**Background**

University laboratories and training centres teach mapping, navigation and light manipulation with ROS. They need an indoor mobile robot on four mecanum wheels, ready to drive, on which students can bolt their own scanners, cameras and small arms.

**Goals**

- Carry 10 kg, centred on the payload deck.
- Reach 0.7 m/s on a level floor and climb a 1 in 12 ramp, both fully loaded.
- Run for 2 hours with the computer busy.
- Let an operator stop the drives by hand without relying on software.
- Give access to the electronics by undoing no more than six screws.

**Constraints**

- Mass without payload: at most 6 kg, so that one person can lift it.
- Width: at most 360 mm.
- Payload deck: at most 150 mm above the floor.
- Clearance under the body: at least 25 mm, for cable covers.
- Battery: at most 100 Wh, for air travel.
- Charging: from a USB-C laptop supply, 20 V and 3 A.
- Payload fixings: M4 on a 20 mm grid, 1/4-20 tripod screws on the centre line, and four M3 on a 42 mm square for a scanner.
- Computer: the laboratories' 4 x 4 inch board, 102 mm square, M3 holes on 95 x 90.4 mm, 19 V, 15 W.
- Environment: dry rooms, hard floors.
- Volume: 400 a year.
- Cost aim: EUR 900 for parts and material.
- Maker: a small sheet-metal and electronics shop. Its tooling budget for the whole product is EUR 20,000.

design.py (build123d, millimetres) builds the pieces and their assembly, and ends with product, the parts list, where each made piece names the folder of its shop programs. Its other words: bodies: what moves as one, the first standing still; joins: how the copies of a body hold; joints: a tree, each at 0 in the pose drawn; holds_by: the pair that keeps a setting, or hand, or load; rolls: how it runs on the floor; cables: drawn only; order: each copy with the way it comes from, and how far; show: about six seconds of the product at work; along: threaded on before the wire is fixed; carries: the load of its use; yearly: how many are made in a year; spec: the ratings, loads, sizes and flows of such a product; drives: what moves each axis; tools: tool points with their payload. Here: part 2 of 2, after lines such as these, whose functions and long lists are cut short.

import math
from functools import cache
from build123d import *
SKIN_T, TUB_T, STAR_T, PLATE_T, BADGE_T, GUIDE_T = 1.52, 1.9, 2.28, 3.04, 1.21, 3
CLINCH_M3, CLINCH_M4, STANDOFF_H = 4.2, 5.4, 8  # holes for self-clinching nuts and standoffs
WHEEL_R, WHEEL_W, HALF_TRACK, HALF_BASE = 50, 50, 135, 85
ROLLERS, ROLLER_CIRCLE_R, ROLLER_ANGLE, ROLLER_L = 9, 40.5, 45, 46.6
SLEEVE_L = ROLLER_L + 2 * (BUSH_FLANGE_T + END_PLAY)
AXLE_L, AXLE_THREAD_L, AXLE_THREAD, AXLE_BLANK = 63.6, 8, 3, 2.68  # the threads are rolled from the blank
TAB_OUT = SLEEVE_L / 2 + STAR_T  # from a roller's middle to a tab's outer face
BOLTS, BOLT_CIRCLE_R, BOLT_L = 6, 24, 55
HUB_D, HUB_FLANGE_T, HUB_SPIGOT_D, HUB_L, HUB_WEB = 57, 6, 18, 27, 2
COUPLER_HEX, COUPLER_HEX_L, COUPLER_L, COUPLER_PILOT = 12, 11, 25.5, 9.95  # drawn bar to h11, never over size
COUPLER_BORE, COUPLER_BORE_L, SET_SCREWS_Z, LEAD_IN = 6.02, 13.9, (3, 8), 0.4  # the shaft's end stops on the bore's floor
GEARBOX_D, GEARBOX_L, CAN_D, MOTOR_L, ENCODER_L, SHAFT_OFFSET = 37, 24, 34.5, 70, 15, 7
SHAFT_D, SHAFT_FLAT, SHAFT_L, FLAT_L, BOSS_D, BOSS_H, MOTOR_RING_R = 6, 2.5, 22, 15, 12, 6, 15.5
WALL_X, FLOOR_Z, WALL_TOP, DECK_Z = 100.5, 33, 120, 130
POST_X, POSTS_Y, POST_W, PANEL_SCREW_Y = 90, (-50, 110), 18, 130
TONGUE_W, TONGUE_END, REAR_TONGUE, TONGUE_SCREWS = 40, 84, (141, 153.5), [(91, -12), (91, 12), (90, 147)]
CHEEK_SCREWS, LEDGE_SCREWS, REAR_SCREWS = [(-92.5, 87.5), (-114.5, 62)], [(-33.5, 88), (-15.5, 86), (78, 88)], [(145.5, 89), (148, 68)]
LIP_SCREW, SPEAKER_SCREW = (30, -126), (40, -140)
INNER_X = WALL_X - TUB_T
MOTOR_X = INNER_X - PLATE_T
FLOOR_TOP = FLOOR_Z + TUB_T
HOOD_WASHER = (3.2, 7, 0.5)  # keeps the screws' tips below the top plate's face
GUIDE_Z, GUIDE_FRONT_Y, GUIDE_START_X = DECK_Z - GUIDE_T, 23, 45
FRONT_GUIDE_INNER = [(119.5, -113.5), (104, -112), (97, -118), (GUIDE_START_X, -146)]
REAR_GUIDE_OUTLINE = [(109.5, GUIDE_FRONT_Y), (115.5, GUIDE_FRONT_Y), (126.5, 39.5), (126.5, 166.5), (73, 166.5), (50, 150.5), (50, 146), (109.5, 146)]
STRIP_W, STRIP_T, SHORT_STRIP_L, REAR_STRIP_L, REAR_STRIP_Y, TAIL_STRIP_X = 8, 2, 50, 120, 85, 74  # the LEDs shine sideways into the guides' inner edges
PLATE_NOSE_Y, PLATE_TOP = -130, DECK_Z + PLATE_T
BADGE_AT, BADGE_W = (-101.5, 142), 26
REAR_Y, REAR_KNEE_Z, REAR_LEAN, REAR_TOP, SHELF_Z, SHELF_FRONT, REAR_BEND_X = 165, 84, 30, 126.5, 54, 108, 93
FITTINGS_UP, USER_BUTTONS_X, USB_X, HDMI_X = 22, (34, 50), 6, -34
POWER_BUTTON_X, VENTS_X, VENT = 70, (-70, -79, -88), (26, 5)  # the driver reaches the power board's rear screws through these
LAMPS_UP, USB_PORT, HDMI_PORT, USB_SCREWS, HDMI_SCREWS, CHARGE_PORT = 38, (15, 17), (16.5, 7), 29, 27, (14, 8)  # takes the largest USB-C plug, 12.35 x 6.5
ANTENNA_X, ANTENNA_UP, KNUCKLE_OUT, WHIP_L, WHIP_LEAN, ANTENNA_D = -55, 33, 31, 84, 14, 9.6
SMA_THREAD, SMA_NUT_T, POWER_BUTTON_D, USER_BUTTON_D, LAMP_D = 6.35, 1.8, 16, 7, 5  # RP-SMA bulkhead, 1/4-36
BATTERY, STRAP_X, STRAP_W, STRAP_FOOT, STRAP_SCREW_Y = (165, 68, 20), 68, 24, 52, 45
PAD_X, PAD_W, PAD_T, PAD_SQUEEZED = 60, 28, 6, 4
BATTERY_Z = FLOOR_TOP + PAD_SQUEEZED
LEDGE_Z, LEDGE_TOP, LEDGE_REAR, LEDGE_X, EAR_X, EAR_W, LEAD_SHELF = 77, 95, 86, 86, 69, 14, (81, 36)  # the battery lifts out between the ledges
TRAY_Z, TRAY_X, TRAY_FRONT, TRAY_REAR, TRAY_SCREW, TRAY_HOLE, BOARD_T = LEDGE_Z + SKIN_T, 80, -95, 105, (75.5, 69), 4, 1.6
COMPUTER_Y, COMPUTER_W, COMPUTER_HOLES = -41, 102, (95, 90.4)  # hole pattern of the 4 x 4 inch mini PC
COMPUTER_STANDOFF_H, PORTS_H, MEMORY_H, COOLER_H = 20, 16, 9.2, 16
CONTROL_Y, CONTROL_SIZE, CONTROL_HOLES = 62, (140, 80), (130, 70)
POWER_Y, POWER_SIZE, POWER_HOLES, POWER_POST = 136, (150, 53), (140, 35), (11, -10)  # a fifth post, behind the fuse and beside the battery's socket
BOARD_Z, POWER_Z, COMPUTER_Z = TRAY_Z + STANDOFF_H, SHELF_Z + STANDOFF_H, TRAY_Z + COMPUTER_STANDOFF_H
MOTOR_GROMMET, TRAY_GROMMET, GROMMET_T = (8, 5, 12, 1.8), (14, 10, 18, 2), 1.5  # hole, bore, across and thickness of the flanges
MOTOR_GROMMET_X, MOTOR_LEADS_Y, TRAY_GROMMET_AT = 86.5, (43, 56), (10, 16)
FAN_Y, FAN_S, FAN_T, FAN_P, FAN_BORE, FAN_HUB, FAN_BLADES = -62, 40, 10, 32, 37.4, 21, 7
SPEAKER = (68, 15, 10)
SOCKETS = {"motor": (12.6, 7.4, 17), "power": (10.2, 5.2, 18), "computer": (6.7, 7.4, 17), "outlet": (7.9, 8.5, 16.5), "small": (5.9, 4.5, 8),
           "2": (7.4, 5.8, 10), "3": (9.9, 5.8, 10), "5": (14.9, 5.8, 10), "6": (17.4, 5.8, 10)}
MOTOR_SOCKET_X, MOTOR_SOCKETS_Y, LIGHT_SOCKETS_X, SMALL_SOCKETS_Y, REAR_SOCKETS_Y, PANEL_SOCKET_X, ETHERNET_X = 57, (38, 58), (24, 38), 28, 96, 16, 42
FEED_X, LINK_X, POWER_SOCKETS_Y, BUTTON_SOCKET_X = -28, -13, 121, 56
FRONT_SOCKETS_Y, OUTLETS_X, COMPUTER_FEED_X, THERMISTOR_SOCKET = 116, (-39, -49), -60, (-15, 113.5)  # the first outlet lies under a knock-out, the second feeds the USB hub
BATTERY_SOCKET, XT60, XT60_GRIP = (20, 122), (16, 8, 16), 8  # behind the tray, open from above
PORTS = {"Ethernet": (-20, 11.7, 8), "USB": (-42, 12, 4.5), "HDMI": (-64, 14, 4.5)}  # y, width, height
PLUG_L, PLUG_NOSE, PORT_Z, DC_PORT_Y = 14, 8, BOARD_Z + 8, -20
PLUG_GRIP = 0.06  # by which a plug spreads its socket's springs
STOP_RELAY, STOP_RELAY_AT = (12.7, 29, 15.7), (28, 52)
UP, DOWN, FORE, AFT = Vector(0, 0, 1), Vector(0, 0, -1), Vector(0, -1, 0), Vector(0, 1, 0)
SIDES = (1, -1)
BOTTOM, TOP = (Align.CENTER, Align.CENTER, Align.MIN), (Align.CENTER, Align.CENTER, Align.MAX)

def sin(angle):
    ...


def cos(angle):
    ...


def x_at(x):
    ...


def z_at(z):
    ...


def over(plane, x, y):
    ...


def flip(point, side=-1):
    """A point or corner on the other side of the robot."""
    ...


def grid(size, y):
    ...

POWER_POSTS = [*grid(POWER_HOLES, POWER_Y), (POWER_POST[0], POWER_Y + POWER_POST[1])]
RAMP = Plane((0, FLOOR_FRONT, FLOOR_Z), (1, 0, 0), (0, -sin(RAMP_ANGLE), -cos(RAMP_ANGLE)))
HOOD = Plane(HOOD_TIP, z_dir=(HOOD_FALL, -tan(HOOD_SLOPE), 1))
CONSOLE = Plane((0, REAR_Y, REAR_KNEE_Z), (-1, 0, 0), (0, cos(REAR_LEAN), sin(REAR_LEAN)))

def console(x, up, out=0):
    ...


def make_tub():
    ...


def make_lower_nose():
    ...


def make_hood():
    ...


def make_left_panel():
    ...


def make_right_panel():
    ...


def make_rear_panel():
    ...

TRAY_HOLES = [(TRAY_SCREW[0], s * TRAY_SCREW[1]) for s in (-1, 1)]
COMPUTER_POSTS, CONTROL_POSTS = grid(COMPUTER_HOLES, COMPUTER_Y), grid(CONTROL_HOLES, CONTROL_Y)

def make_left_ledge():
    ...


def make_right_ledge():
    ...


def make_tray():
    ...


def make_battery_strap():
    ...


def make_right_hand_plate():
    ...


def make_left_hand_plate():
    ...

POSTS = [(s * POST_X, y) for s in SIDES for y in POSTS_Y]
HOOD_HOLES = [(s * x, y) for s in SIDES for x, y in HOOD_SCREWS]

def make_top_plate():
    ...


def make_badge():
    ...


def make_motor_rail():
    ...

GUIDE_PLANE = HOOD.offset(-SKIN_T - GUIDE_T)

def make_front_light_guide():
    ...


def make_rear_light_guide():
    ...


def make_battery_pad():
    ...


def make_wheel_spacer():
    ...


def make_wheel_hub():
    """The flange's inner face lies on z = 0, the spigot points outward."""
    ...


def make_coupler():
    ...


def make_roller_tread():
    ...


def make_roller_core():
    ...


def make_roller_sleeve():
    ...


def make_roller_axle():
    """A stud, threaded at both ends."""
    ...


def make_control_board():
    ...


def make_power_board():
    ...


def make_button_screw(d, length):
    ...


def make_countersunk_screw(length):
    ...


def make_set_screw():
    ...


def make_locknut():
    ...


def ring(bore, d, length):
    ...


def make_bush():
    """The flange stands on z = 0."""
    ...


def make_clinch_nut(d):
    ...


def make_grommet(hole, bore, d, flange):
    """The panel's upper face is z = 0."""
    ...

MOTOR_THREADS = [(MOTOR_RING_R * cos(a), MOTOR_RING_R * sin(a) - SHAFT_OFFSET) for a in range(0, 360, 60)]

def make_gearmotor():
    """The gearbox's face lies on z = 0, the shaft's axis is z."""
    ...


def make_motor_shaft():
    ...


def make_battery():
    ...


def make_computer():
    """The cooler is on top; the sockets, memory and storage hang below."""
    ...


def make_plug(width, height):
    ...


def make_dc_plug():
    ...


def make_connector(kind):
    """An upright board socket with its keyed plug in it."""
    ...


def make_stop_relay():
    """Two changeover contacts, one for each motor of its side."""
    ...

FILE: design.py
def make_ethernet_socket():
    """RJ45 socket, its mouth on y = 0."""
    _, width, height = PORTS["Ethernet"]
    with BuildPart() as socket:
        Box(16, 21.4, 13.5, align=(Align.CENTER, Align.MAX, Align.MIN))
        with Locations((0, 0, PORT_Z - BOARD_Z - BOARD_T)):
            Box(width, 2 * PLUG_NOSE, height, mode=Mode.SUBTRACT)
    return socket.part


def make_battery_socket():
    """Upright XT60 socket; two cut corners key it."""
    with BuildPart() as socket:
        Box(*XT60, align=BOTTOM)
        chamfer(socket.edges().filter_by(Axis.Z).group_by(Axis.X)[0], 2.5)
        with Locations((0, 0, XT60[2])):
            add(xt60_nose(0), mode=Mode.SUBTRACT)
    return socket.part


def xt60_nose(grip):
    with BuildPart() as nose:
        Box(XT60[0] - 2, XT60[1] - 2 + grip, PLUG_NOSE, align=TOP)
        chamfer(nose.edges().filter_by(Axis.Z).group_by(Axis.X)[0], 2)
    return nose.part


def make_battery_plug():
    nose = xt60_nose(PLUG_GRIP)
    with BuildPart() as plug:
        Box(*XT60[:2], XT60_GRIP, align=BOTTOM)
        chamfer(plug.edges().filter_by(Axis.Z).group_by(Axis.X)[0], 2.5)
        add(nose)
    return plug.part


def make_fan_frame():
    """The inlet lies on z = 0."""
    with BuildPart() as frame:
        with BuildSketch():
            RectangleRounded(FAN_S, FAN_S, 3.4)
            Circle(FAN_BORE / 2, mode=Mode.SUBTRACT)
            with GridLocations(FAN_P, FAN_P, 2, 2):
                Circle(3.5 / 2, mode=Mode.SUBTRACT)
        extrude(amount=FAN_T)
        with BuildSketch(Plane.XY.offset(FAN_T)):
            Circle(FAN_HUB / 2)
            with PolarLocations(FAN_BORE / 4 + 0.3, 3, 90):
                Rectangle(FAN_BORE / 2, 3.8)
        extrude(amount=-2)
    return frame.part


def make_fan_rotor():
    with BuildPart() as rotor:
        with Locations((0, 0, 0.5)):
            Cylinder(FAN_HUB / 2, FAN_T - 2.9, align=BOTTOM)
        with Locations((0, 0, 4)), PolarLocations(13.4, FAN_BLADES):
            Box(8.4, 8, 0.8, rotation=(40, 0, 0))
    return rotor.part


def make_speaker():
    """Cavity speaker that sounds toward -z."""
    with BuildPart() as speaker:
        with BuildSketch():
            RectangleRounded(*SPEAKER[:2], 3)
        extrude(amount=SPEAKER[2])
        with BuildSketch():
            SlotCenterToCenter(2 * SPEAKER_SCREW[0], 8)
        extrude(amount=5)
        with BuildSketch():
            SlotOverall(54, 11)
        extrude(amount=1.5, mode=Mode.SUBTRACT)
        with GridLocations(2 * SPEAKER_SCREW[0], 1, 2, 1):
            Hole(1.5)
    return speaker.part


@cache
def make_light_strip(length):
    with BuildPart() as strip:
        Box(length, STRIP_W, 0.6, align=BOTTOM)
        with Locations((0, 2.5)), GridLocations(10, 1, int(length // 10), 1):
            Box(4, 2, STRIP_T, align=BOTTOM)
    return strip.part


def make_panel_fitting(d, head, head_h, button, depth, tabs=4):
    """A button or lamp in a threaded barrel; the panel's front is z = 0."""
    with BuildPart() as fitting:
        Cylinder(head / 2, head_h, align=BOTTOM)
        chamfer(fitting.edges().sort_by(Axis.Z)[-1], 0.5)
        Cylinder(button / 2, head_h + 0.8, align=BOTTOM)
        Cylinder(d / 2, depth - tabs, align=TOP)
        with GridLocations(d / 2, 1, 2, 1):
            Box(0.5, d / 4, depth, align=TOP)  # solder tabs
    return fitting.part


def make_panel_nut(d, across, high):
    with BuildPart() as nut:
        with BuildSketch():
            RegularPolygon(across / 2, 6, major_radius=False)
            Circle(d / 2, mode=Mode.SUBTRACT)
        extrude(amount=high)
    return nut.part


def make_panel_socket(port, span, mouths, depth):
    """A moulded socket that is screwed behind the panel; its face is z = 0."""
    with BuildPart() as socket:
        with BuildSketch():
            SlotCenterToCenter(span, 8)
        extrude(amount=-6)
        Box(port[0] + 3, port[1] + 3, depth, align=TOP)
        with GridLocations(1, 8.5, 1, mouths):
            Box(port[0] - 2.5, 5.1, 9, align=TOP, mode=Mode.SUBTRACT)
        with GridLocations(span, 1, 2, 1):
            Hole(1.5, 6)
    return socket.part


def make_antenna_socket():
    with BuildPart() as socket:
        Cylinder(SMA_THREAD / 2, 9, align=BOTTOM)
        with BuildSketch():
            RegularPolygon(4, 6, major_radius=False)
        extrude(amount=-2)
        Cylinder(1.5, 7, align=TOP)
    return socket.part


def make_antenna_base():
    """The panel's front is z = 0; the knuckle turns about x."""
    with BuildPart() as base:
        with Locations((0, 0, SMA_NUT_T)):
            Cylinder(ANTENNA_D / 2, KNUCKLE_OUT - 6 - SMA_NUT_T, align=BOTTOM)
            Cylinder(SMA_THREAD / 2, 7, align=BOTTOM, mode=Mode.SUBTRACT)
        with BuildSketch(Plane.YZ), Locations((0, KNUCKLE_OUT - 5)):
            SlotCenterToCenter(10, 6, rotation=90)
        extrude(amount=2, both=True)
    return base.part


def make_antenna_whip():
    """The knuckle's pin lies on x."""
    r = ANTENNA_D / 2
    with BuildPart() as whip:
        with BuildSketch(Plane.XZ):
            with BuildLine():
                Polyline((0, WHIP_L), (0, -3.4), (r, -3.4), (r - 0.1, 34), (r - 0.9, 53), (r - 1.1, WHIP_L - 3.7))
                RadiusArc((r - 1.1, WHIP_L - 3.7), (0, WHIP_L), -3.7)
            make_face()
        revolve(axis=Axis.Z)
        Box(4.1, ANTENNA_D + 1, 7, mode=Mode.SUBTRACT)
    return whip.part


# Places
def at(point, way=UP, across=None):
    return Location(Plane(point, across, way) if across else Plane(point, z_dir=way))


def sides(points, way):
    """Places on the left side, then their twins on the right."""
    return [at(flip(p, s), flip(way, s)) for s in SIDES for p in points]


def on_wall(x, points, way=(1, 0, 0)):
    return sides([(x, y, z) for y, z in points], way)


def on_console(x, up, out=0, way=1):
    return at(console(x, up, out), CONSOLE.z_dir * way, (-1, 0, 0))


def handed(plane, thickness):
    """A flat piece on the left, and the same piece turned over on the right."""
    return [Location(plane), at(flip(plane.offset(thickness).origin), flip(-plane.z_dir), flip(plane.x_dir))]


WHEELS = {"front left": (1, -1, 91), "rear right": (-1, 1, 72), "rear left": (1, 1, 72), "front right": (-1, -1, 34)}  # side, end, angle at rest
HANDS = [-side * end for side, end, _ in WHEELS.values()]
wheels = [at((side * HALF_TRACK, end * HALF_BASE, WHEEL_R), (side, 0, 0), (0, cos(a), sin(a))) for side, end, a in WHEELS.values()]
motors = [at((side * MOTOR_X, end * HALF_BASE, WHEEL_R), (side, 0, 0), (0, -side, 0)) for side, end, _ in WHEELS.values()]
hubs = [w * Pos(0, 0, -WHEEL_W / 2 - HUB_FLANGE_T) for w in wheels]
couplers = [h * Pos(0, 0, HUB_L - HUB_WEB - COUPLER_L) for h in hubs]
plates = [w * Rot(turn, 0, 0) * Pos(0, 0, -WHEEL_W / 2) for w in wheels for turn in (0, 180)]
rollers = [w * Rot(0, 0, k * 360 / ROLLERS) * Pos(ROLLER_CIRCLE_R, 0, 0) * Rot(-hand * ROLLER_ANGLE, 0, 0) for w, hand in zip(wheels, HANDS) for k in range(ROLLERS)]
roller_ends = [r * Rot(turn, 0, 0) for r in rollers for turn in (0, 180)]

STRIP_LINE = [over(HOOD, *p) - HOOD.z_dir * SKIN_T for p in FRONT_GUIDE_INNER[-2:]]
STRIP_WAY = (STRIP_LINE[0] - STRIP_LINE[1]).normalized()
STRIP_MID = STRIP_LINE[1] + STRIP_WAY * (SHORT_STRIP_L / 2 + 1) + HOOD.z_dir.cross(STRIP_WAY) * (STRIP_W / 2 + 0.2)
front_strips = [at(flip(STRIP_MID, s), flip(-HOOD.z_dir, s), flip(STRIP_WAY, s) * s) for s in SIDES]
REAR_STRIP_X, TAIL_STRIP_Y = (edge - STRIP_W / 2 - 0.2 for edge in REAR_GUIDE_OUTLINE[-1])
rear_strips = [at((s * REAR_STRIP_X, REAR_STRIP_Y, DECK_Z), DOWN, (0, s, 0)) for s in SIDES]
tail_strips = [at((s * TAIL_STRIP_X, TAIL_STRIP_Y, DECK_Z), DOWN, (-1, 0, 0)) for s in SIDES]
antenna = on_console(ANTENNA_X, ANTENNA_UP)
KNUCKLE = console(ANTENNA_X, ANTENNA_UP, KNUCKLE_OUT)
STRAP_HOLES = [(STRAP_X, -STRAP_SCREW_Y), (STRAP_X, STRAP_SCREW_Y)]
PORT_SCREWS_X = [x + s * span / 2 for x, span in ((USB_X, USB_SCREWS), (HDMI_X, HDMI_SCREWS)) for s in SIDES]
BOARD_TOP, POWER_TOP = BOARD_Z + BOARD_T, POWER_Z + BOARD_T
CONTROL_REAR, BATTERY_PLUG = CONTROL_Y + CONTROL_SIZE[1] / 2, Vector(*BATTERY_SOCKET, POWER_TOP + XT60[2])
MOTOR_SOCKETS = [(side * MOTOR_SOCKET_X, MOTOR_SOCKETS_Y[end > 0]) for side, end, _ in WHEELS.values()]
LIGHT_SOCKETS = [(s * x, SMALL_SOCKETS_Y) for x in LIGHT_SOCKETS_X for s in SIDES]
SMALL_SOCKETS = [(s * TRAY_GROMMET_AT[0], SMALL_SOCKETS_Y) for s in SIDES]  # speaker, fan

if __name__ == "__main__":
    rail, strap, pad, front_guide, rear_guide = make_motor_rail(), make_battery_strap(), make_battery_pad(), make_front_light_guide(), make_rear_light_guide()
    right_plate, left_plate, spacer, hub, coupler = make_right_hand_plate(), make_left_hand_plate(), make_wheel_spacer(), make_wheel_hub(), make_coupler()
    core, tread, axle, bush, sleeve, locknut = make_roller_core(), make_roller_tread(), make_roller_axle(), make_bush(), make_roller_sleeve(), make_locknut()
    motor, shaft, set_screw, cover_screw, standoff = make_gearmotor(), make_motor_shaft(), make_set_screw(), make_countersunk_screw(10), ring(3, CLINCH_M3, STANDOFF_H)
    short, long, nut = make_button_screw(3, 6), make_button_screw(3, 8), make_clinch_nut(3)
    motor_grommet, tray_grommet, ethernet_plug = make_grommet(*MOTOR_GROMMET), make_grommet(*TRAY_GROMMET), make_plug(*PORTS["Ethernet"][1:])
    user_button, user_nut, lamp, lamp_nut = make_panel_fitting(USER_BUTTON_D, 9.5, 2, 5, 18), make_panel_nut(USER_BUTTON_D, 10, 2), make_panel_fitting(LAMP_D, 7, 1.5, 3, 13), make_panel_nut(LAMP_D, 7, 2)
    assembly = Compound(children=[
        Location() * make_tub(),  # Tub-1
        Location() * make_lower_nose(),  # Lower nose-1
        Location() * make_hood(),  # Hood-1
        Location() * make_left_panel(),  # Left panel-1
        Location() * make_right_panel(),  # Right panel-1
        Location() * make_rear_panel(),  # Rear panel-1
        Location() * make_left_ledge(),  # Left ledge-1
        Location() * make_right_ledge(),  # Right ledge-1
        Location((0, 0, TRAY_Z)) * make_tray(),  # Tray-1
        Location((0, 0, DECK_Z)) * make_top_plate(),  # Top plate-1
        Location((*BADGE_AT, PLATE_TOP)) * make_badge(),  # Badge-1
        *[place * rail for place in handed(x_at(MOTOR_X), PLATE_T)],  # Motor rail
        *[place * front_guide for place in handed(GUIDE_PLANE, GUIDE_T)],  # Front light guide
        *[place * rear_guide for place in handed(z_at(GUIDE_Z), GUIDE_T)],  # Rear light guide
        *[place * make_light_strip(SHORT_STRIP_L) for place in front_strips],  # Front light strip
        *[place * make_light_strip(REAR_STRIP_L) for place in rear_strips],  # Rear light strip
        *[place * make_light_strip(SHORT_STRIP_L) for place in tail_strips],  # Tail light strip
        *[place * motor for place in motors],  # Gearmotor
        *[w * Pos(0, 0, MOTOR_X - HALF_TRACK) * shaft for w in wheels],  # Motor shaft
        *[m * Pos(x, y, PLATE_T + TUB_T) * long for m in motors for x, y in MOTOR_THREADS],  # Motor screw, thread lock
        *[place * coupler for place in couplers],  # Coupler
        *[c * at((0, SHAFT_FLAT + 3, z), AFT) * set_screw for c in couplers for z in SET_SCREWS_Z],  # Set screw, thread lock
        *[place * hub for place in hubs],  # Wheel hub
        *[place * spacer for place in wheels],  # Wheel spacer
        *[place * right_plate for place in plates[:4]],  # Right-hand wheel plate
        *[place * left_plate for place in plates[4:]],  # Left-hand wheel plate
        *[w * Rot(0, 0, k * 360 / BOLTS) * Pos(BOLT_CIRCLE_R, 0, WHEEL_W / 2) * make_button_screw(5, BOLT_L) for w in wheels for k in range(BOLTS)],  # Wheel bolt, thread lock
        *[h * Pos(0, 0, HUB_L) * make_button_screw(4, 6) for h in hubs],  # Wheel screw, thread lock
        *[place * core for place in rollers],  # Roller core
        *[place * tread for place in rollers],  # Roller tread
        *[place * axle for place in rollers],  # Roller axle
        *[place * sleeve for place in rollers],  # Roller sleeve
        *[end * Pos(0, 0, ROLLER_L / 2) * bush for end in roller_ends],  # Roller bush
        *[end * Pos(0, 0, TAB_OUT) * locknut for end in roller_ends],  # Axle nut
        *[Location((s * PAD_X, 0, FLOOR_TOP)) * pad for s in SIDES],  # Battery pad
        Location((0, 0, BATTERY_Z)) * make_battery(),  # Battery-1
        *[at((s * STRAP_X, 0, FLOOR_TOP), UP, (s, 0, 0)) * strap for s in SIDES],  # Battery strap
        *[place * nut for place in sides([(x, y, FLOOR_TOP + SKIN_T) for x, y in STRAP_HOLES], UP)],  # Strap clinch nut
        *[place * short for place in sides([(x, y, FLOOR_Z) for x, y in STRAP_HOLES], DOWN)],  # Strap screw, thread lock
        Location((0, FAN_Y, FLOOR_TOP)) * make_fan_frame(),  # Fan frame-1
        Location((0, FAN_Y, FLOOR_TOP)) * make_fan_rotor(),  # Fan rotor-1
        *[at((x, y, FLOOR_Z), DOWN) * make_button_screw(3, 18) for x, y in grid((FAN_P, FAN_P), FAN_Y)],  # Fan screw
        *[Location((x, y, FLOOR_TOP + FAN_T)) * locknut for x, y in grid((FAN_P, FAN_P), FAN_Y)],  # Fan nut
        *[place * nut for place in on_wall(MOTOR_X - SKIN_T, LEDGE_SCREWS, (-1, 0, 0))],  # Ledge clinch nut
        *[place * long for place in on_wall(WALL_X, LEDGE_SCREWS)],  # Ledge screw, thread lock
        *[place * nut for place in sides([(x, y, LEDGE_Z) for x, y in TRAY_HOLES], DOWN)],  # Tray clinch nut
        *[place * short for place in sides([(x, y, TRAY_Z + SKIN_T) for x, y in TRAY_HOLES], UP)],  # Tray screw
        *[Location((x, y, TRAY_Z)) * ring(3, CLINCH_M3, COMPUTER_STANDOFF_H) for x, y in COMPUTER_POSTS],  # Computer standoff
        *[Location((x, y, TRAY_Z)) * standoff for x, y in CONTROL_POSTS],  # Tray standoff
        *[Location((x, y, z + BOARD_T)) * short for posts, z in ((COMPUTER_POSTS, COMPUTER_Z), (CONTROL_POSTS, BOARD_Z)) for x, y in posts],  # Board screw
        *[place * motor_grommet for place in sides([(MOTOR_GROMMET_X, y, TRAY_Z) for y in MOTOR_LEADS_Y], UP)],  # Motor lead grommet
        *[place * tray_grommet for place in sides([(*TRAY_GROMMET_AT, TRAY_Z + SKIN_T)], UP)],  # Tray grommet
        Location((0, COMPUTER_Y, COMPUTER_Z)) * make_computer(),  # Computer-1
        at((COMPUTER_W / 2, PORTS["Ethernet"][0], PORT_Z), (1, 0, 0), AFT) * ethernet_plug,  # Ethernet plug-1
        at((ETHERNET_X, CONTROL_REAR, PORT_Z), AFT, (1, 0, 0)) * ethernet_plug,  # Ethernet plug-2
        at((COMPUTER_W / 2, PORTS["USB"][0], PORT_Z), (1, 0, 0), AFT) * make_plug(*PORTS["USB"][1:]),  # USB plug-1
        at((COMPUTER_W / 2, PORTS["HDMI"][0], PORT_Z), (1, 0, 0), AFT) * make_plug(*PORTS["HDMI"][1:]),  # HDMI plug-1
        at((-COMPUTER_W / 2, DC_PORT_Y, PORT_Z), (-1, 0, 0)) * make_dc_plug(),  # DC plug-1
        Location((0, CONTROL_Y, BOARD_Z)) * make_control_board(),  # Control board-1
        Location((ETHERNET_X, CONTROL_REAR, BOARD_TOP)) * make_ethernet_socket(),  # Ethernet socket-1
        *[Location((s * STOP_RELAY_AT[0], STOP_RELAY_AT[1], BOARD_TOP)) * make_stop_relay() for s in SIDES],  # Stop relay
        *[Location((x, y, BOARD_TOP), 90) * make_connector("motor") for x, y in MOTOR_SOCKETS],  # Motor connector
        *[Location((x, y, BOARD_TOP)) * make_connector("3") for x, y in LIGHT_SOCKETS],  # Light connector
        *[Location(p) * make_connector("small") for p in [(*SMALL_SOCKETS[0], BOARD_TOP), (*THERMISTOR_SOCKET, POWER_TOP)]],  # Small connector
        *[Location(p) * make_connector("2") for p in [(*SMALL_SOCKETS[1], BOARD_TOP), (BUTTON_SOCKET_X, POWER_SOCKETS_Y, POWER_TOP)]],  # Two-way connector
        Location((PANEL_SOCKET_X, REAR_SOCKETS_Y, BOARD_TOP)) * make_connector("6"),  # Panel connector-1
        *[Location(p) * make_connector("5") for p in [(LINK_X, REAR_SOCKETS_Y, BOARD_TOP), (LINK_X, POWER_SOCKETS_Y, POWER_TOP)]],  # Link connector
        *[Location(p) * make_connector("power") for p in [(FEED_X, REAR_SOCKETS_Y, BOARD_TOP), (FEED_X, POWER_SOCKETS_Y, POWER_TOP)]],  # Power connector
        Location((COMPUTER_FEED_X, FRONT_SOCKETS_Y, POWER_TOP)) * make_connector("computer"),  # Computer connector-1
        *[Location((x, FRONT_SOCKETS_Y, POWER_TOP)) * make_connector("outlet") for x in OUTLETS_X],  # Outlet connector
        Location((0, POWER_Y, POWER_Z)) * make_power_board(),  # Power board-1
        Location((*BATTERY_SOCKET, POWER_TOP), -90) * make_battery_socket(),  # Battery socket-1
        Location(BATTERY_PLUG, -90) * make_battery_plug(),  # Battery plug-1
        *[Location((x, y, SHELF_Z)) * standoff for x, y in POWER_POSTS],  # Shelf standoff
        *[Location((x, y, POWER_TOP)) * short for x, y in POWER_POSTS],  # Power board screw
        *[place * nut for place in on_wall(INNER_X - SKIN_T, REAR_SCREWS, (-1, 0, 0))],  # Rear clinch nut
        *[place * short for place in on_wall(WALL_X, REAR_SCREWS)],  # Rear screw
        on_console(POWER_BUTTON_X, FITTINGS_UP) * make_panel_fitting(POWER_BUTTON_D, 18, 2, 12, 33, 7),  # Power button-1
        on_console(POWER_BUTTON_X, FITTINGS_UP, -SKIN_T, -1) * make_panel_nut(POWER_BUTTON_D, 18, 3),  # Power button nut-1
        *[on_console(x, FITTINGS_UP) * user_button for x in USER_BUTTONS_X],  # User button
        *[on_console(x, FITTINGS_UP, -SKIN_T, -1) * user_nut for x in USER_BUTTONS_X],  # User button nut
        *[on_console(x, LAMPS_UP) * lamp for x in USER_BUTTONS_X],  # Status lamp
        *[on_console(x, LAMPS_UP, -SKIN_T, -1) * lamp_nut for x in USER_BUTTONS_X],  # Status lamp nut
        on_console(USB_X, FITTINGS_UP, -SKIN_T) * make_panel_socket(USB_PORT, USB_SCREWS, 2, 20),  # USB hub-1
        on_console(HDMI_X, FITTINGS_UP, -SKIN_T) * make_panel_socket(HDMI_PORT, HDMI_SCREWS, 1, 20),  # HDMI socket-1
        *[on_console(x, FITTINGS_UP) * short for x in PORT_SCREWS_X],  # Socket screw
        antenna * Pos(0, 0, -SKIN_T) * make_antenna_socket(),  # Antenna socket-1
        antenna * make_panel_nut(SMA_THREAD, 8, SMA_NUT_T),  # Antenna nut-1
        antenna * make_antenna_base(),  # Antenna base-1
        Location(KNUCKLE, (-WHIP_LEAN, 0, 0)) * make_antenna_whip(),  # Antenna whip-1

        at(over(RAMP, 0, SPEAKER_SCREW[1]) - RAMP.z_dir * TUB_T, -RAMP.z_dir, (1, 0, 0)) * make_speaker(),  # Speaker-1
        *[place * short for place in sides([over(RAMP, *SPEAKER_SCREW)], RAMP.z_dir)],  # Speaker screw
        *[place * nut for place in sides([over(RAMP, *LIP_SCREW) - RAMP.z_dir * 2 * TUB_T], -RAMP.z_dir)],  # Lip clinch nut
        *[place * short for place in sides([over(RAMP, *LIP_SCREW)], RAMP.z_dir)],  # Chin screw, thread lock
        *[place * make_button_screw(3, 5) for place in on_wall(WALL_X, CHEEK_SCREWS)],  # Cheek screw, thread lock
        *[place * nut for place in sides([(x, y, FLOOR_TOP + SKIN_T) for x, y in TONGUE_SCREWS], UP)],  # Tongue clinch nut
        *[place * short for place in sides([(x, y, FLOOR_Z) for x, y in TONGUE_SCREWS], DOWN)],  # Tongue screw, thread lock
        *[place * nut for place in sides([(POST_X, PANEL_SCREW_Y, GUIDE_Z - SKIN_T - TUB_T)], DOWN)],  # Tab clinch nut
        *[place * short for place in sides([(POST_X, PANEL_SCREW_Y, GUIDE_Z)], UP)],  # Tab screw
        *[place * make_clinch_nut(4) for place in sides([(POST_X, POSTS_Y[0], DECK_Z - SKIN_T - TUB_T), (POST_X, POSTS_Y[1], DECK_Z - TUB_T)], DOWN)],  # Cover clinch nut
        *[at((x, y, DECK_Z - SKIN_T), DOWN) * ring(*HOOD_WASHER) for x, y in HOOD_HOLES],  # Hood washer
        *[at((x, y, DECK_Z - SKIN_T - HOOD_WASHER[2]), DOWN) * make_button_screw(3, 5) for x, y in HOOD_HOLES],  # Hood screw, thread lock
        *[Location((x, y, PLATE_TOP)) * cover_screw for x, y in POSTS],  # Cover screw
    ])


def copies(name, count, first=1):
    return [f"{name}-{k}" for k in range(first, first + count)]


def xyz(vector):
    return [round(v, 4) + 0.0 for v in Vector(vector)]


def axis_of(place):
    return Plane(place).z_dir


def put(names, way, travel):
    return {"put": [names] if isinstance(names, str) else list(names), "from": xyz(way), "travel": travel}


def put_sides(name, count, way, travel):
    """The left half of the copies, then the right half."""
    return [put(copies(name, count // 2, 1 + k * count // 2), flip(way, s), travel) for k, s in enumerate(SIDES)]


def group(name, steps, way, travel):
    return [{"group": name, "steps": steps}, put("@" + name, way, travel)]


def thread(male, d, pitch, start, end):
    return {"male": male, "d": d, "pitch": pitch, "from": xyz(start), "to": xyz(end)}


def made(folder, material, finish, **more):
    return {"folder": folder, "material": material, "finish": finish, **more}


def bright(screw):
    return {"bought": screw, "finish": "stainless steel"}


def bought(name, material, finish, grams, **more):
    return {"bought": name, "material": material, "finish": finish, "grams": grams, **more}


def fitting(piece, name, d, pitch, nut_h, grams):
    return {piece: bought(name, "stainless steel 304", "stainless steel", grams, threads=[thread(True, d, pitch, (0, 0, 0), (0, 0, -8))]),
            piece + " nut": bought(name, "nickel brass", "nickel", round(grams / 6, 1), threads=[thread(False, d, pitch, (0, 0, 0), (0, 0, nut_h))])}


def wheel_plates(w):
    return copies("Right-hand wheel plate" if HANDS[w] > 0 else "Left-hand wheel plate", 2, 1 + 2 * (w % 2))


def wheel_rollers(w):
    return range(w * ROLLERS + 1, (w + 1) * ROLLERS + 1)


def wheel_steps(w):
    """Plates and hub are bolted together loosely; each roller, on its sleeve, then drops between its tabs, and its axle is pushed through.
    One locknut is held while the other takes 0.8 N m; then the bolts take 1 N m, which is 9 MPa on the nylon. The wheel screw takes 1.5 N m."""
    # The tread is moulded onto its core, not slid on
    out, (inner, outer) = axis_of(wheels[w]), wheel_plates(w)
    steps = [{"put": [f"Wheel hub-{w + 1}"]}, put(inner, out, 30), put(f"Wheel spacer-{w + 1}", out, 30), put(outer, out, 20), put(copies("Wheel bolt, thread lock", BOLTS, w * BOLTS + 1), out, BOLT_L + 2)]
    for r in wheel_rollers(w):
        along, radial = axis_of(rollers[r - 1]), Plane(rollers[r - 1]).x_dir
        steps += group(f"roller {r}", [{"put": [f"Roller core-{r}"]}, put(f"Roller tread-{r}", along, ROLLER_L), put(f"Roller bush-{2 * r - 1}", along, 6), put(f"Roller bush-{2 * r}", -along, 6),
                                       put(f"Roller sleeve-{r}", along, SLEEVE_L + 1)], radial, 25)
        steps += [put(f"Roller axle-{r}", along, AXLE_L), put(f"Axle nut-{2 * r - 1}", along, 6), put(f"Axle nut-{2 * r}", -along, 6)]
    return [*group(f"wheel {w + 1}", steps, out, 70), put(f"Wheel screw, thread lock-{w + 1}", out, 36)]


def drive_steps(w):
    out, n = axis_of(motors[w]), w + 1
    return [{"put": [f"Gearmotor-{n}", f"Motor shaft-{n}"], "path": [xyz(out * -40), [0, 0, 100]]}, put(copies("Motor screw, thread lock", 6, 6 * w + 1), out, 10),
            put(f"Coupler-{n}", out, 20), put(copies("Set screw, thread lock", 2, 2 * w + 1), Plane(wheels[w]).y_dir, 5)]


def ledge_steps(k, side):
    nuts = [put(copies("Ledge clinch nut", 3, 3 * k + 1), -LEFT * side, 4), put(copies("Tray clinch nut", 2, 2 * k + 1), DOWN, 4)]
    return [{"group": f"ledge {k + 1}", "steps": [{"put": [LEDGES[k]]}, *nuts]}, {"put": [f"@ledge {k + 1}"], "path": [[0, 0, 5], [-20 * side, 0, 0], [0, 0, 60]]}]


def lead(d, finish, *stations):
    return {"d": d, "finish": finish, "through": [["chassis", xyz(point), xyz(Vector(way).normalized())] for point, way in stations]}


def plug_top(x, y, kind, z=BOARD_TOP):
    return Vector(x, y, z + SOCKETS[kind][2])


def motor_lead(side, end, socket):
    x, y, z = plug_top(abs(socket[0]), socket[1], "motor")
    low, axle, turn, way = 64, end * HALF_BASE, 12, MOTOR_LEADS_Y[end > 0]
    stations = [((MOTOR_X - MOTOR_L, axle, WHEEL_R + SHAFT_OFFSET), -LEFT), ((12.5, axle - 13 * end, 59), AFT * -end),
                *([((26, way, low), LEFT)] if end > 0 else [((12.5, -40, low), AFT), ((30, 16, low), (1, 1.3, 0))]),
                ((MOTOR_GROMMET_X - turn, way, low), LEFT), ((MOTOR_GROMMET_X, way, low + turn), UP), ((MOTOR_GROMMET_X, way, TRAY_Z + 2), UP), ((MOTOR_GROMMET_X, y, z), UP),
                ((MOTOR_GROMMET_X - turn, y, z + turn), -LEFT), ((x + turn, y, z + turn), -LEFT), ((x, y, z), DOWN)]
    return lead(3.8, "black plastic", *((flip(p, side), flip(way, side)) for p, way in stations))


def arch(d, finish, start, end):
    """From a plug on the power board up and over to one on the control board."""
    high, half = max(start.Z, end.Z) + 1, (start.Y - end.Y) / 2
    return lead(d, finish, (start, UP), ((start.X, start.Y, high), UP), ((start.X, end.Y + half, high + half), FORE), (end, DOWN))


def light_leads(side):
    """Long enough to raise the cover and reach their plugs; the tail strip runs on from the rear strip's end."""
    pad = STRIP_MID - STRIP_WAY * (SHORT_STRIP_L / 2 - 2) - HOOD.z_dir * 0.6
    inner, outer = (plug_top(x, SMALL_SOCKETS_Y, "3") for x in LIGHT_SOCKETS_X)
    strip, joint = (Vector(REAR_STRIP_X - 2, REAR_STRIP_Y + k * REAR_STRIP_L / 2, DECK_Z - 1.2) for k in (-0.95, 0.9))  # pads on the strip's inner side, behind the side panel's flange
    tail = Vector(TAIL_STRIP_X + SHORT_STRIP_L / 2 - 6, TAIL_STRIP_Y - 2, DECK_Z - 1.2)
    routes = [[(inner, UP), (inner + (0, -16, 20), FORE), ((30, -70, 119), FORE), (pad - HOOD.z_dir * 9 + AFT * 12, (0.3, -1, -0.5)), (pad, HOOD.z_dir)],
              [(outer, UP), (outer + UP * 16, UP), (outer + (8, -13, 28), (1, -1, 0)), ((78, 2, 126), LEFT), (strip + (-10, -12, -2), AFT), (strip, LEFT)],
              [(joint + AFT, -LEFT), (tail, -LEFT)]]
    return [lead(d, "white plastic", *((flip(p, side), flip(way, side)) for p, way in route)) for route, d in zip(routes, (2, 2, 1))]


def floor_lead(side, *stations):
    top = plug_top(*SMALL_SOCKETS[side < 0], "2" if side < 0 else "small")
    x, y = top.X, TRAY_GROMMET_AT[1]
    return lead(1.8, "red plastic", (top, UP), ((x, (top.Y + y) / 2, top.Z + 6), FORE), ((x, y, top.Z), DOWN), ((x, y, TRAY_Z - 1), DOWN), ((0.6 * x, y - 9, 68), FORE), *stations)


def panel_lead(k, x, up, depth):
    tail, top = console(x, up, -depth), plug_top(PANEL_SOCKET_X + 6 - 2.5 * k, REAR_SOCKETS_Y, "6")
    return lead(1.6, "grey plastic", (tail, -OUTSIDE), (tail - OUTSIDE * 7 + (0, 0, 3), (0, -1, 0.6)), ((37, 116, 108 + 2 * k), (-0.4, -1, 0.2)),
                (top + (3, 5, 10 + 2 * k), (-1, -1, -0.3)), (top, DOWN))


def port(name):
    return (COMPUTER_W / 2 + PLUG_L, PORTS[name][0], PORT_Z), -LEFT


LEFT, OUTSIDE = Vector(1, 0, 0), CONSOLE.z_dir
SOCKET_BACK, PACK_REAR, RISER = -SKIN_T - 20, Vector(0, BATTERY[1] / 2, BATTERY_Z + BATTERY[2] / 2), Vector(-7, 110, 77)

# Supply rails
#   Battery, 11.1 V, 20 A and 40 A peak: battery lead (2 x 14 AWG, XT60) to the power board, through its 25 A fuse and main switch. The pack's thermistor has a lead of its own to the charger.
#   Switched 11.1 V: feed lead (XT30) to the control board's four H bridges. Each passes 5.6 A at a start and folds back to 2.6 A within 0.3 s: 10.5 A for all four.
#   Outlets, 11.1 V, 3 A together behind a resettable fuse (JST VH): one for the payload, under the right knock-out, and one for the USB hub's supply lead.
#   19 V, 3 A (5 or 12 V by a jumper): the power board's converter, by the DC lead (Micro-Fit) to the computer; it draws 5.4 A at most.
#   5 V, 3 A and 3.3 V, 0.4 A: made on the control board, for lights, encoders, speaker, fan and logic; they draw 1.1 A. All rails at their limits take 20 A.
#   USB-C, 20 V, 3 A: feeds the computer's converter first, and charges the battery with up to 3 A between 0 and 45 C, whether the robot is on or off.
# Each motor and its encoder: one H bridge and one timer of the controller, by a six-wire lead. There are no brakes.
# Lights, speaker, fan, user buttons and lamps: the control board, each by its own lead; each of the four lights has its own data line. The inertial unit is on that board.
# Power button: turns the main switch on, and is the stop. Let out, it shuts all four bridges off at once through the link lead, with no software in the way;
#   the controller may hold the main switch while the computer shuts down, until a timer opens it after 30 s.
# Stop relays, 0.07 A together: held in by a line of the link lead that is live only while the power button is in.
#   Released, their changeover contacts part each motor from its bridge and short it.
# The controller's firmware, which runs the drives and this shutdown, is no part of this design
cables = [
    lead(5, "red plastic", (PACK_REAR, AFT), (RISER + (0, -15, -15), AFT), (RISER, UP), (RISER + UP * 15, UP), ((RISER + BATTERY_PLUG) / 2 + UP * 28, (27, 12, 0)),
         (BATTERY_PLUG + UP * 12, DOWN), (BATTERY_PLUG + UP * XT60_GRIP, DOWN)),
    lead(1.6, "grey plastic", (PACK_REAR - LEFT * 7, AFT), ((THERMISTOR_SOCKET[0], 97, 67), (0, 1, 0.4)), (plug_top(*THERMISTOR_SOCKET, "small", POWER_TOP) + (0, -5, 4.5), (0, 1, 0.2)),
         (plug_top(*THERMISTOR_SOCKET, "small", POWER_TOP), DOWN)),
    lead(2, "red plastic", (console(USB_X - 6, FITTINGS_UP - 6, SOCKET_BACK), -OUTSIDE), ((-10, 131, 84), -LEFT), ((-38, 129, 84), -LEFT), ((OUTLETS_X[1], 122, 88), FORE),
         (plug_top(OUTLETS_X[1], FRONT_SOCKETS_Y, "outlet", POWER_TOP), DOWN)),
    arch(4, "red plastic", plug_top(FEED_X, POWER_SOCKETS_Y, "power", POWER_TOP), plug_top(FEED_X, REAR_SOCKETS_Y, "power")),
    arch(3, "grey plastic", plug_top(LINK_X, POWER_SOCKETS_Y, "5", POWER_TOP), plug_top(LINK_X, REAR_SOCKETS_Y, "5")),
    *(motor_lead(side, end, socket) for (side, end, _), socket in zip(WHEELS.values(), MOTOR_SOCKETS)),
    lead(3.5, "black plastic", (plug_top(COMPUTER_FEED_X, FRONT_SOCKETS_Y, "computer", POWER_TOP), UP), ((COMPUTER_FEED_X, FRONT_SOCKETS_Y, 108), UP), ((-61, 102, 122), FORE),
         ((-70, 30, 122), FORE), ((-80, -6, 106), (0, -0.6, -0.8)), ((-COMPUTER_W / 2 - PLUG_L, DC_PORT_Y, PORT_Z), LEFT)),
    lead(3.5, "blue plastic", ((ETHERNET_X, CONTROL_REAR + PLUG_L, PORT_Z), AFT), ((52, 128, 98), (1, 0, 0.6)), ((64, 116, 114), (0.2, -1, 0.9)), ((66, 80, 122), FORE), ((72, 25, 122), FORE),
         ((80, -6, 106), (0, -0.6, -0.8)), port("Ethernet")),
    lead(3.2, "black plastic", (console(USB_X, FITTINGS_UP, SOCKET_BACK), -OUTSIDE), ((USB_X - 1, 131, 90.8), (-0.5, -1, 0)), ((-4, 122, 101.5), UP), ((-4, 122, 110), UP), ((0, 109, 122), (0.4, -1, 0)), ((50, 20, 122), (0.5, -1, 0)),
         ((80, -28, 106), (0, -0.6, -0.8)), port("USB")),
    lead(3.2, "black plastic", (console(HDMI_X, FITTINGS_UP, SOCKET_BACK), -OUTSIDE), ((HDMI_X - 1, 130, 90.8), (-0.3, -1, 0)), ((-40, 119, 101.5), UP), ((-40, 119, 112), UP), ((-38, 106, 125), (0.2, -1, 0)), ((50, -10, 122), (0.7, -1, -0.1)),
         ((80, -50, 106), (0, -0.6, -0.8)), port("HDMI")),
    lead(1.2, "black plastic", (console(ANTENNA_X, ANTENNA_UP, -SKIN_T - 7), -OUTSIDE), ((-48, 126, 108), (0.3, -1, 0.2)), ((-47, 90, 112), FORE), ((-47, 34, 104), (0, -1, -0.3)), ((-40, 10, 94), (0.4, -1, 0)),
         ((-32, COMPUTER_Y + 34, COMPUTER_Z - MEMORY_H / 2), FORE)),
    lead(2, "red plastic", (console(POWER_BUTTON_X, FITTINGS_UP, -33), -OUTSIDE), ((63, POWER_SOCKETS_Y - 3, 82), -LEFT), (plug_top(BUTTON_SOCKET_X, POWER_SOCKETS_Y, "2", POWER_TOP), DOWN)),
    *(panel_lead(k, *where) for k, where in enumerate((x, up, depth) for up, depth in ((FITTINGS_UP, 18), (LAMPS_UP, 13)) for x in reversed(USER_BUTTONS_X))),
    *light_leads(1), *light_leads(-1),
    floor_lead(1, ((5, -85, 66), FORE), (over(RAMP, 0, SPEAKER_SCREW[1]) - RAMP.z_dir * (TUB_T + 6) - RAMP.y_dir * SPEAKER[1] / 2, RAMP.y_dir)),
    floor_lead(-1, ((-3, -42, 65), FORE), ((0, FAN_Y + 5, FLOOR_TOP + FAN_T), DOWN)),
]

SHEET, WHITE = "aluminium 5052-H32", "white paint"
GEARMOTOR = "gear motor 37 mm, 12 V, 50:1 gearbox, 200 rpm, 0.4 N m, 2 N m and 5.5 A stalled, 64-count encoder, suppression capacitor"
ANTENNA, FAN = "Wi-Fi antenna 2.4 and 5 GHz, RP-SMA, with friction knuckle", "axial fan 40 x 40 x 10, 5 V 0.9 W, 11 m3/h"
SMA = "RP-SMA bulkhead socket with pigtail"
CONTROL_PARTS = ["Ethernet socket-1", *copies("Stop relay", 2), *copies("Motor connector", 4), *copies("Light connector", 4), "Small connector-1", "Two-way connector-1", "Panel connector-1", "Link connector-1", "Power connector-1"]
POWER_PARTS = ["Battery socket-1", "Small connector-2", "Two-way connector-2", "Link connector-2", "Power connector-2", "Computer connector-1", *copies("Outlet connector", 2)]
PANELS, LEDGES = ["Left panel-1", "Right panel-1"], ["Left ledge-1", "Right ledge-1"]
TREADS = [[f"Roller tread-{r}" for r in wheel_rollers(w)] for w in range(4)]

product = {
    "name": "Mecanum wheel mobile robot",
    "yearly": 400,
    "pieces": {
        "Tub": made("tub", SHEET, WHITE), "Lower nose": made("lower_nose", SHEET, WHITE), "Hood": made("hood", SHEET, WHITE),
        "Left panel": made("left_panel", SHEET, WHITE), "Right panel": made("right_panel", SHEET, WHITE), "Rear panel": made("rear_panel", SHEET, WHITE),
        "Left ledge": made("left_ledge", SHEET, "aluminium"), "Right ledge": made("right_ledge", SHEET, "aluminium"),
        "Tray": made("tray", SHEET, "aluminium"), "Motor rail": made("motor_rail", "aluminium 6061-T6", "aluminium"), "Battery strap": made("battery_strap", SHEET, "aluminium"),
        "Top plate": made("top_plate", "aluminium 6061-T6", "black paint"), "Badge": made("badge", SHEET, "aluminium"),
        # The light guides are of a diffusing, edge-lit grade
        "Front light guide": made("front_light_guide", "acrylic", "white plastic"), "Rear light guide": made("rear_light_guide", "acrylic", "white plastic"),
        "Battery pad": made("battery_pad", "foam", "black foam"),
        "Right-hand wheel plate": made("right_hand_plate", SHEET, "aluminium"), "Left-hand wheel plate": made("left_hand_plate", SHEET, "aluminium"),
        "Wheel spacer": made("wheel_spacer", "PA6", "#ecebdc plastic"),
        "Wheel hub": made("wheel_hub", "aluminium 6061-T6", "aluminium"),
        "Coupler": made("coupler", "brass C360", "brass"),
        "Roller core": made("roller_core", "PA6", "#ecebdc plastic"), "Roller tread": made("roller_tread", "TPU", "black plastic"),
        "Roller axle": made("roller_axle", "stainless steel 304", "stainless steel"), "Roller sleeve": made("roller_sleeve", "stainless steel 304", "stainless steel"),
        "Control board": made("control_board", "FR4", "green plastic"), "Power board": made("power_board", "FR4", "green plastic"),
        "Roller bush": bought("flanged sintered bronze bush 5 x 8 x 5, flange 10 x 1", "sintered bronze SINT-A50, oil-soaked", "bronze", 1.2),
        "Hood washer": {"bought": "ISO7089 M3"}, "Axle nut": bright("ISO10511 M3"), "Fan nut": {"bought": "ISO10511 M3"},
        "Wheel bolt, thread lock": bright(f"ISO7380 M5x{BOLT_L}"), "Wheel screw, thread lock": {"bought": "ISO7380 M4x6", "finish": "blackened steel"},
        "Set screw, thread lock": {"bought": "ISO4026 M3x3"}, "Cover screw": bright("ISO10642 M4x10"),
        "Fan screw": bright("ISO7380 M3x18"), "Hood screw, thread lock": bright("ISO7380 M3x5"), "Cheek screw, thread lock": bright("ISO7380 M3x5"),
        **{name: bright("ISO7380 M3x8") for name in ("Motor screw, thread lock", "Ledge screw, thread lock")},
        **{name + " screw": bright("ISO7380 M3x6") for name in ("Tray", "Board", "Power board", "Rear", "Socket", "Speaker", "Tab")},
        **{name + " screw, thread lock": bright("ISO7380 M3x6") for name in ("Strap", "Chin", "Tongue")},
        **{name + " clinch nut": {"bought": "CLINCH M3"} for name in ("Strap", "Ledge", "Tray", "Rear", "Lip", "Tongue", "Tab")},
        "Cover clinch nut": {"bought": "CLINCH M4"},
        **{name + " standoff": {"bought": f"STANDOFF M3x{STANDOFF_H}"} for name in ("Tray", "Shelf")}, "Computer standoff": {"bought": f"STANDOFF M3x{COMPUTER_STANDOFF_H}"},
        "Gearmotor": bought(GEARMOTOR, "steel", "zinc steel", 198, threads=[thread(False, 3, 0.5, (x, y, 0), (x, y, -4)) for x, y in MOTOR_THREADS]),
        "Motor shaft": bought(GEARMOTOR, "steel", "steel", 7),
        "Battery": bought("lithium-ion battery pack 3S3P 18650, 11.1 V 7.8 Ah 86 Wh, 20 A, 40 A peak, with protection board and 10 k thermistor", "cells in pvc sleeve", "blue plastic", 480),
        "Computer": bought("mini PC board 4 x 4 inch, 19 V 15 W, with blower, heat sink, memory, storage and Wi-Fi", "FR4 and aluminium", "dark grey plastic", 260),
        "Fan frame": bought(FAN, "pbt, glass-filled", "black plastic", 10), "Fan rotor": bought(FAN, "pbt, glass-filled", "dark grey plastic", 7),
        "Speaker": bought("cavity speaker 8 ohm 2 W with M3 inserts", "ABS", "black plastic", 18,
                          threads=[thread(False, 3, 0.5, (s * SPEAKER_SCREW[0], 0, 0), (s * SPEAKER_SCREW[0], 0, 5)) for s in SIDES]),
        **{end + " light strip": bought("addressable RGB LED strip, side-emitting, 5 V 0.8 W, self-adhesive", "polyimide", "white plastic", 1) for end in ("Front", "Tail")},
        "Rear light strip": bought("addressable RGB LED strip, side-emitting, 5 V 1.9 W, self-adhesive", "polyimide", "white plastic", 2.4),
        "Motor lead grommet": bought("rubber grommet for an 8 mm hole, 8 x 5, 1.5 mm panel", "rubber", "black rubber", 0.5, flexible=True),
        "Tray grommet": bought("rubber grommet for a 14 mm hole, 14 x 10, 1.5 mm panel", "rubber", "black rubber", 1.1, flexible=True),
        "Ethernet plug": bought("RJ45 plug of a patch lead", "PC", "grey plastic", 3), "USB plug": bought("USB-A plug of the hub's lead", "PVC", "black plastic", 4),
        "HDMI plug": bought("HDMI plug of the panel lead", "PVC", "black plastic", 5), "DC plug": bought("DC plug 5.5 x 2.5, 5 A", "PVC", "black plastic", 4),
        "Ethernet socket": bought("RJ45 socket with magnetics HR911105A", "brass and PBT", "nickel", 5),
        "Stop relay": bought("power relay for a board, two changeover contacts 8 A, 12 V 0.4 W coil", "copper and PBT", "black plastic", 12),
        "Motor connector": bought("Micro-Fit 3.0 connector, 6-way socket and latching plug, 8.5 A", "PA6", "black plastic", 2.5),
        "Power connector": bought("XT30 connector, upright socket and plug, 15 A, 30 A peak", "PA6", "yellow plastic", 2),
        "Battery socket": bought("XT60 socket, upright, 30 A, 60 A peak", "PA6", "yellow plastic", 3.3), "Battery plug": bought("XT60 plug of the battery's lead, 30 A, 60 A peak", "PA6", "yellow plastic", 3.7),
        "Computer connector": bought("Micro-Fit 3.0 connector, 2-way socket and latching plug, 8.5 A", "PA6", "black plastic", 1.2),
        "Outlet connector": bought("JST VH connector, 2-way socket and latching plug, 10 A", "PA6", "white plastic", 1.2),
        "Small connector": bought("JST PH connector, 2-way socket and keyed plug, 2 A", "PA6", "white plastic", 0.3),
        **{name + " connector": bought(f"JST XH connector, {ways}-way socket and keyed plug, 3 A", "PA6", "white plastic", 0.2 * ways) for name, ways in (("Two-way", 2), ("Light", 3), ("Link", 5), ("Panel", 6))},
        **fitting("Power button", "panel push button 16 mm, latching, 3 A", POWER_BUTTON_D, 1, 3, 16),
        **fitting("User button", "panel push button 7 mm, momentary, 0.5 A", USER_BUTTON_D, 0.75, 2, 2.5),
        **fitting("Status lamp", "LED pilot lamp 5 mm barrel, 2 V 10 mA", LAMP_D, 0.5, 2, 1.2),
        **{piece: bought(name, "PVC", "black plastic", grams, threads=[thread(False, 3, 0.5, (s * span / 2, 0, 0), (s * span / 2, 0, -6)) for s in SIDES])
           for piece, name, span, grams in (("USB hub", "USB 3 hub for a panel, two A sockets, own supply 7 to 24 V 10 W, with M3 inserts", USB_SCREWS, 16), ("HDMI socket", "HDMI panel socket with lead and M3 inserts", HDMI_SCREWS, 10))},
        "Antenna socket": bought(SMA, "brass", "gold", 3, threads=[thread(True, SMA_THREAD, 0.706, (0, 0, 0), (0, 0, 9))]),
        "Antenna nut": bought(SMA, "brass", "gold", 0.4, threads=[thread(False, SMA_THREAD, 0.706, (0, 0, 0), (0, 0, SMA_NUT_T))]),
        "Antenna base": bought(ANTENNA, "ABS and brass", "black plastic", 4, threads=[thread(False, SMA_THREAD, 0.706, (0, 0, SMA_NUT_T), (0, 0, SMA_NUT_T + 7))]),
        "Antenna whip": bought(ANTENNA, "ABS and brass", "black plastic", 5),
    },
    "bodies": {
        "chassis": ["Tub-1"], "fan": ["Fan rotor-1"], "antenna": ["Antenna whip-1"],
        **{name: [f"Motor shaft-{w + 1}", f"Coupler-{w + 1}", f"Wheel hub-{w + 1}", f"Wheel spacer-{w + 1}", f"Wheel screw, thread lock-{w + 1}", *wheel_plates(w),
                  *copies("Set screw, thread lock", 2, 2 * w + 1), *copies("Wheel bolt, thread lock", BOLTS, w * BOLTS + 1), *copies("Roller axle", ROLLERS, w * ROLLERS + 1),
                  *copies("Roller sleeve", ROLLERS, w * ROLLERS + 1), *copies("Axle nut", 2 * ROLLERS, 2 * w * ROLLERS + 1)] for w, name in enumerate(WHEELS)},
        **{f"roller {r}": [f"Roller core-{r}", f"Roller tread-{r}", *copies("Roller bush", 2, 2 * r - 1)] for r in range(1, len(rollers) + 1)},
    },
    "joins": [
        *([f"Roller tread-{r}", f"Roller core-{r}", "overmould"] for r in range(1, len(rollers) + 1)),
        *([f"Roller bush-{b}", f"Roller core-{(b + 1) // 2}", "press"] for b in range(1, len(roller_ends) + 1)),
        *([nut, sheet, "press"] for sheet, nuts in (
            ("Tub-1", copies("Lip clinch nut", 2) + copies("Tab clinch nut", 2) + copies("Cover clinch nut", 4)),
            *((LEDGES[k], copies("Ledge clinch nut", 3, 3 * k + 1) + copies("Tray clinch nut", 2, 2 * k + 1)) for k in (0, 1)),
            ("Tray-1", copies("Tray standoff", 4) + copies("Computer standoff", 4)), ("Rear panel-1", copies("Rear clinch nut", 4) + copies("Shelf standoff", 5)),
            *((f"Battery strap-{k + 1}", copies("Strap clinch nut", 2, 2 * k + 1)) for k in (0, 1)), *((PANELS[k], copies("Tongue clinch nut", 3, 3 * k + 1)) for k in (0, 1))) for nut in nuts),
        # Plugs are held by their sockets' springs and latches, and pull out by hand
        *([plug, "Computer-1", "press"] for plug in ("Ethernet plug-1", "USB plug-1", "HDMI plug-1", "DC plug-1")), ["Ethernet plug-2", "Ethernet socket-1", "press"],
        ["Battery plug-1", "Battery socket-1", "press"],
        *([grommet, "Tray-1", "snap"] for grommet in copies("Tray grommet", 2)),
        # Only the socket is soldered; the plug, drawn in one with it, comes off
        *([part, "Control board-1", "solder"] for part in CONTROL_PARTS), *([part, "Power board-1", "solder"] for part in POWER_PARTS),
        # Adhesive tape, white and reflective on the light guides, drawn without its thickness
        ["Badge-1", "Top plate-1", "glue"], *([pad, "Tub-1", "glue"] for pad in copies("Battery pad", 2)),
        *([f"{end} light {piece}-{k}", base, "glue"] for end, base in (("Front", "Hood-1"), ("Rear", "Top plate-1")) for piece in ("guide", "strip") for k in (1, 2)),
        *([strip, "Top plate-1", "glue"] for strip in copies("Tail light strip", 2)),
    ],
    "joints": [
        *({"name": name, "type": "hinge", "on": "chassis", "moves": name, "at": xyz(wheels[w].position), "axis": [1, 0, 0]} for w, name in enumerate(WHEELS)),
        *({"name": f"roller {r}", "type": "hinge", "on": name, "moves": f"roller {r}", "at": xyz(rollers[r - 1].position), "axis": xyz(axis_of(rollers[r - 1]))}
          for w, name in enumerate(WHEELS) for r in wheel_rollers(w)),
        {"name": "fan", "type": "hinge", "on": "chassis", "moves": "fan", "at": [0, FAN_Y, FLOOR_TOP], "axis": [0, 0, 1]},
        {"name": "antenna", "type": "hinge", "on": "chassis", "moves": "antenna", "at": xyz(KNUCKLE), "axis": [1, 0, 0],
         "range": [REAR_LEAN + WHIP_LEAN - 90, REAR_LEAN + WHIP_LEAN], "holds_by": ["Antenna base-1", "Antenna whip-1"]},
    ],
    # 50:1 spur gears, rotor and encoder are inside the bought unit; peak is the stall on a full battery (1.85 at 11.1 V), for a start; held, the bridges allow 0.9
    "drives": [{"joint": name, "by": [f"Gearmotor-{w + 1}", f"Motor shaft-{w + 1}"], "rated": 0.4, "peak": 2, "speed": 960, "brake": False} for w, name in enumerate(WHEELS)],
    "rolls": {"along": [0, -1, 0], "wheels": [[name, *TREADS[w]] for w, name in enumerate(WHEELS)]},
    "tools": [{"on": "Top plate-1", "at": [0, 0, PLATE_TOP], "payload_kg": 10}],
    "carries": [{"on": ["Top plate-1"], "newtons": 98}],
    "cables": cables,
    "order": [
        {"put": ["Tub-1"]}, put(copies("Lip clinch nut", 2), -RAMP.z_dir, 4), put(copies("Tab clinch nut", 2) + copies("Cover clinch nut", 4), DOWN, 4),
        *({"put": [f"Motor rail-{k + 1}"], "path": [[-25 * s, 0, 0], [0, 0, 100]]} for k, s in enumerate(SIDES)),
        *(step for w in range(4) for step in drive_steps(w)),
        put(["Fan frame-1", "Fan rotor-1"], UP, 100), put(copies("Fan screw", 4), DOWN, 18), put(copies("Fan nut", 4), UP, 6),
        *(step for k, s in enumerate(SIDES) for step in ledge_steps(k, s)), *put_sides("Ledge screw, thread lock", 6, LEFT, 10),
        put(copies("Battery pad", 2), UP, 100), put("Battery-1", UP, 100),
        *(step for k in (0, 1) for step in group(f"strap {k + 1}", [{"put": [f"Battery strap-{k + 1}"]}, put(copies("Strap clinch nut", 2, 2 * k + 1), UP, 4)], UP, 100)),
        put(copies("Strap screw, thread lock", 4), DOWN, 8),
        *put_sides("Motor lead grommet", 4, -LEFT, 12),  # they stay on their leads, and slide into notches that the tray's edge closes
        *group("tray", [{"put": ["Tray-1"]}, put(copies("Tray standoff", 4), DOWN, 10), put(copies("Computer standoff", 4), DOWN, 22), put(copies("Tray grommet", 2), UP, 6), put("Computer-1", UP, 30),
                        *group("control board", [{"put": ["Control board-1"]}, put(CONTROL_PARTS, UP, 10)], UP, 20), put(copies("Board screw", 8), UP, 8)], UP, 60),
        put(copies("Tray screw", 4), UP, 8),
        put(["Ethernet plug-1", "USB plug-1", "HDMI plug-1"], LEFT, 10), put("DC plug-1", -LEFT, 10), put("Ethernet plug-2", AFT, 10),
        *group("rear panel", [
            {"put": ["Rear panel-1"]}, *put_sides("Rear clinch nut", 4, -LEFT, 4), put(copies("Shelf standoff", 5), DOWN, 10),
            *group("power board", [{"put": ["Power board-1"]}, put(POWER_PARTS, UP, 10)], FORE, 60), {"put": copies("Power board screw", 5), "path": [[0, 0, 20], [0, -60, 0]]},
            put(["Power button-1", *copies("User button", 2), *copies("Status lamp", 2)], OUTSIDE, 32),
            put(["Power button nut-1", *copies("User button nut", 2), *copies("Status lamp nut", 2)], -OUTSIDE, 30),
            put(["USB hub-1", "HDMI socket-1", "Antenna socket-1"], -OUTSIDE, 12), put([*copies("Socket screw", 4), "Antenna nut-1"], OUTSIDE, 9)], AFT, 70),
        *put_sides("Rear screw", 4, LEFT, 8),
        *group("nose", [{"put": ["Lower nose-1"]}, put("Speaker-1", -RAMP.z_dir, 60), put(copies("Speaker screw", 2), RAMP.z_dir, 8)], FORE, 60),
        put(copies("Chin screw, thread lock", 2), RAMP.z_dir, 8), *put_sides("Cheek screw, thread lock", 4, LEFT, 8),
        *(step for k, s in enumerate(SIDES) for step in group(PANELS[k][:-2].lower(), [{"put": [PANELS[k]]}, put(copies("Tongue clinch nut", 3, 3 * k + 1), UP, 4)], LEFT * s, 55)),
        put(copies("Tongue screw, thread lock", 6), DOWN, 8), put(copies("Tab screw", 2), UP, 8),
        *(step for w in range(4) for step in wheel_steps(w)),
        put("Battery plug-1", UP, 60),  # last in and first out
        *group("cover", [{"put": ["Top plate-1"]}, put("Hood-1", DOWN, 20), put(copies("Hood washer", 4), DOWN, 3), put(copies("Hood screw, thread lock", 4), DOWN, 7),
                         put(copies("Rear light guide", 2), DOWN, 5), put(copies("Rear light strip", 2) + copies("Tail light strip", 2), DOWN, 5),
                         *(step for piece in ("Front light guide", "Front light strip") for step in put_sides(piece, 2, -HOOD.z_dir, 8)), put("Badge-1", UP, 5)], UP, 60),
        put(copies("Cover screw", 4), UP, 12), put(["Antenna base-1", "Antenna whip-1"], OUTSIDE, 10),
    ],
    "show": [
        {"light": True, "seconds": 0.5},
        {"move": {"roll": 400, "fan": 1440}, "seconds": 2.5},
        {"move": {"roll": 0, "fan": 2880}, "seconds": 2.5},
    ],
    # The watts are an estimate for driving with the computer busy
    "spec": {"size": [325, None, None], "grams": 5404, "volts": 11.1, "watts": 31, "run_hours": 2, "loads": [{"joint": "front left", "newton_metres": 2}]},
}
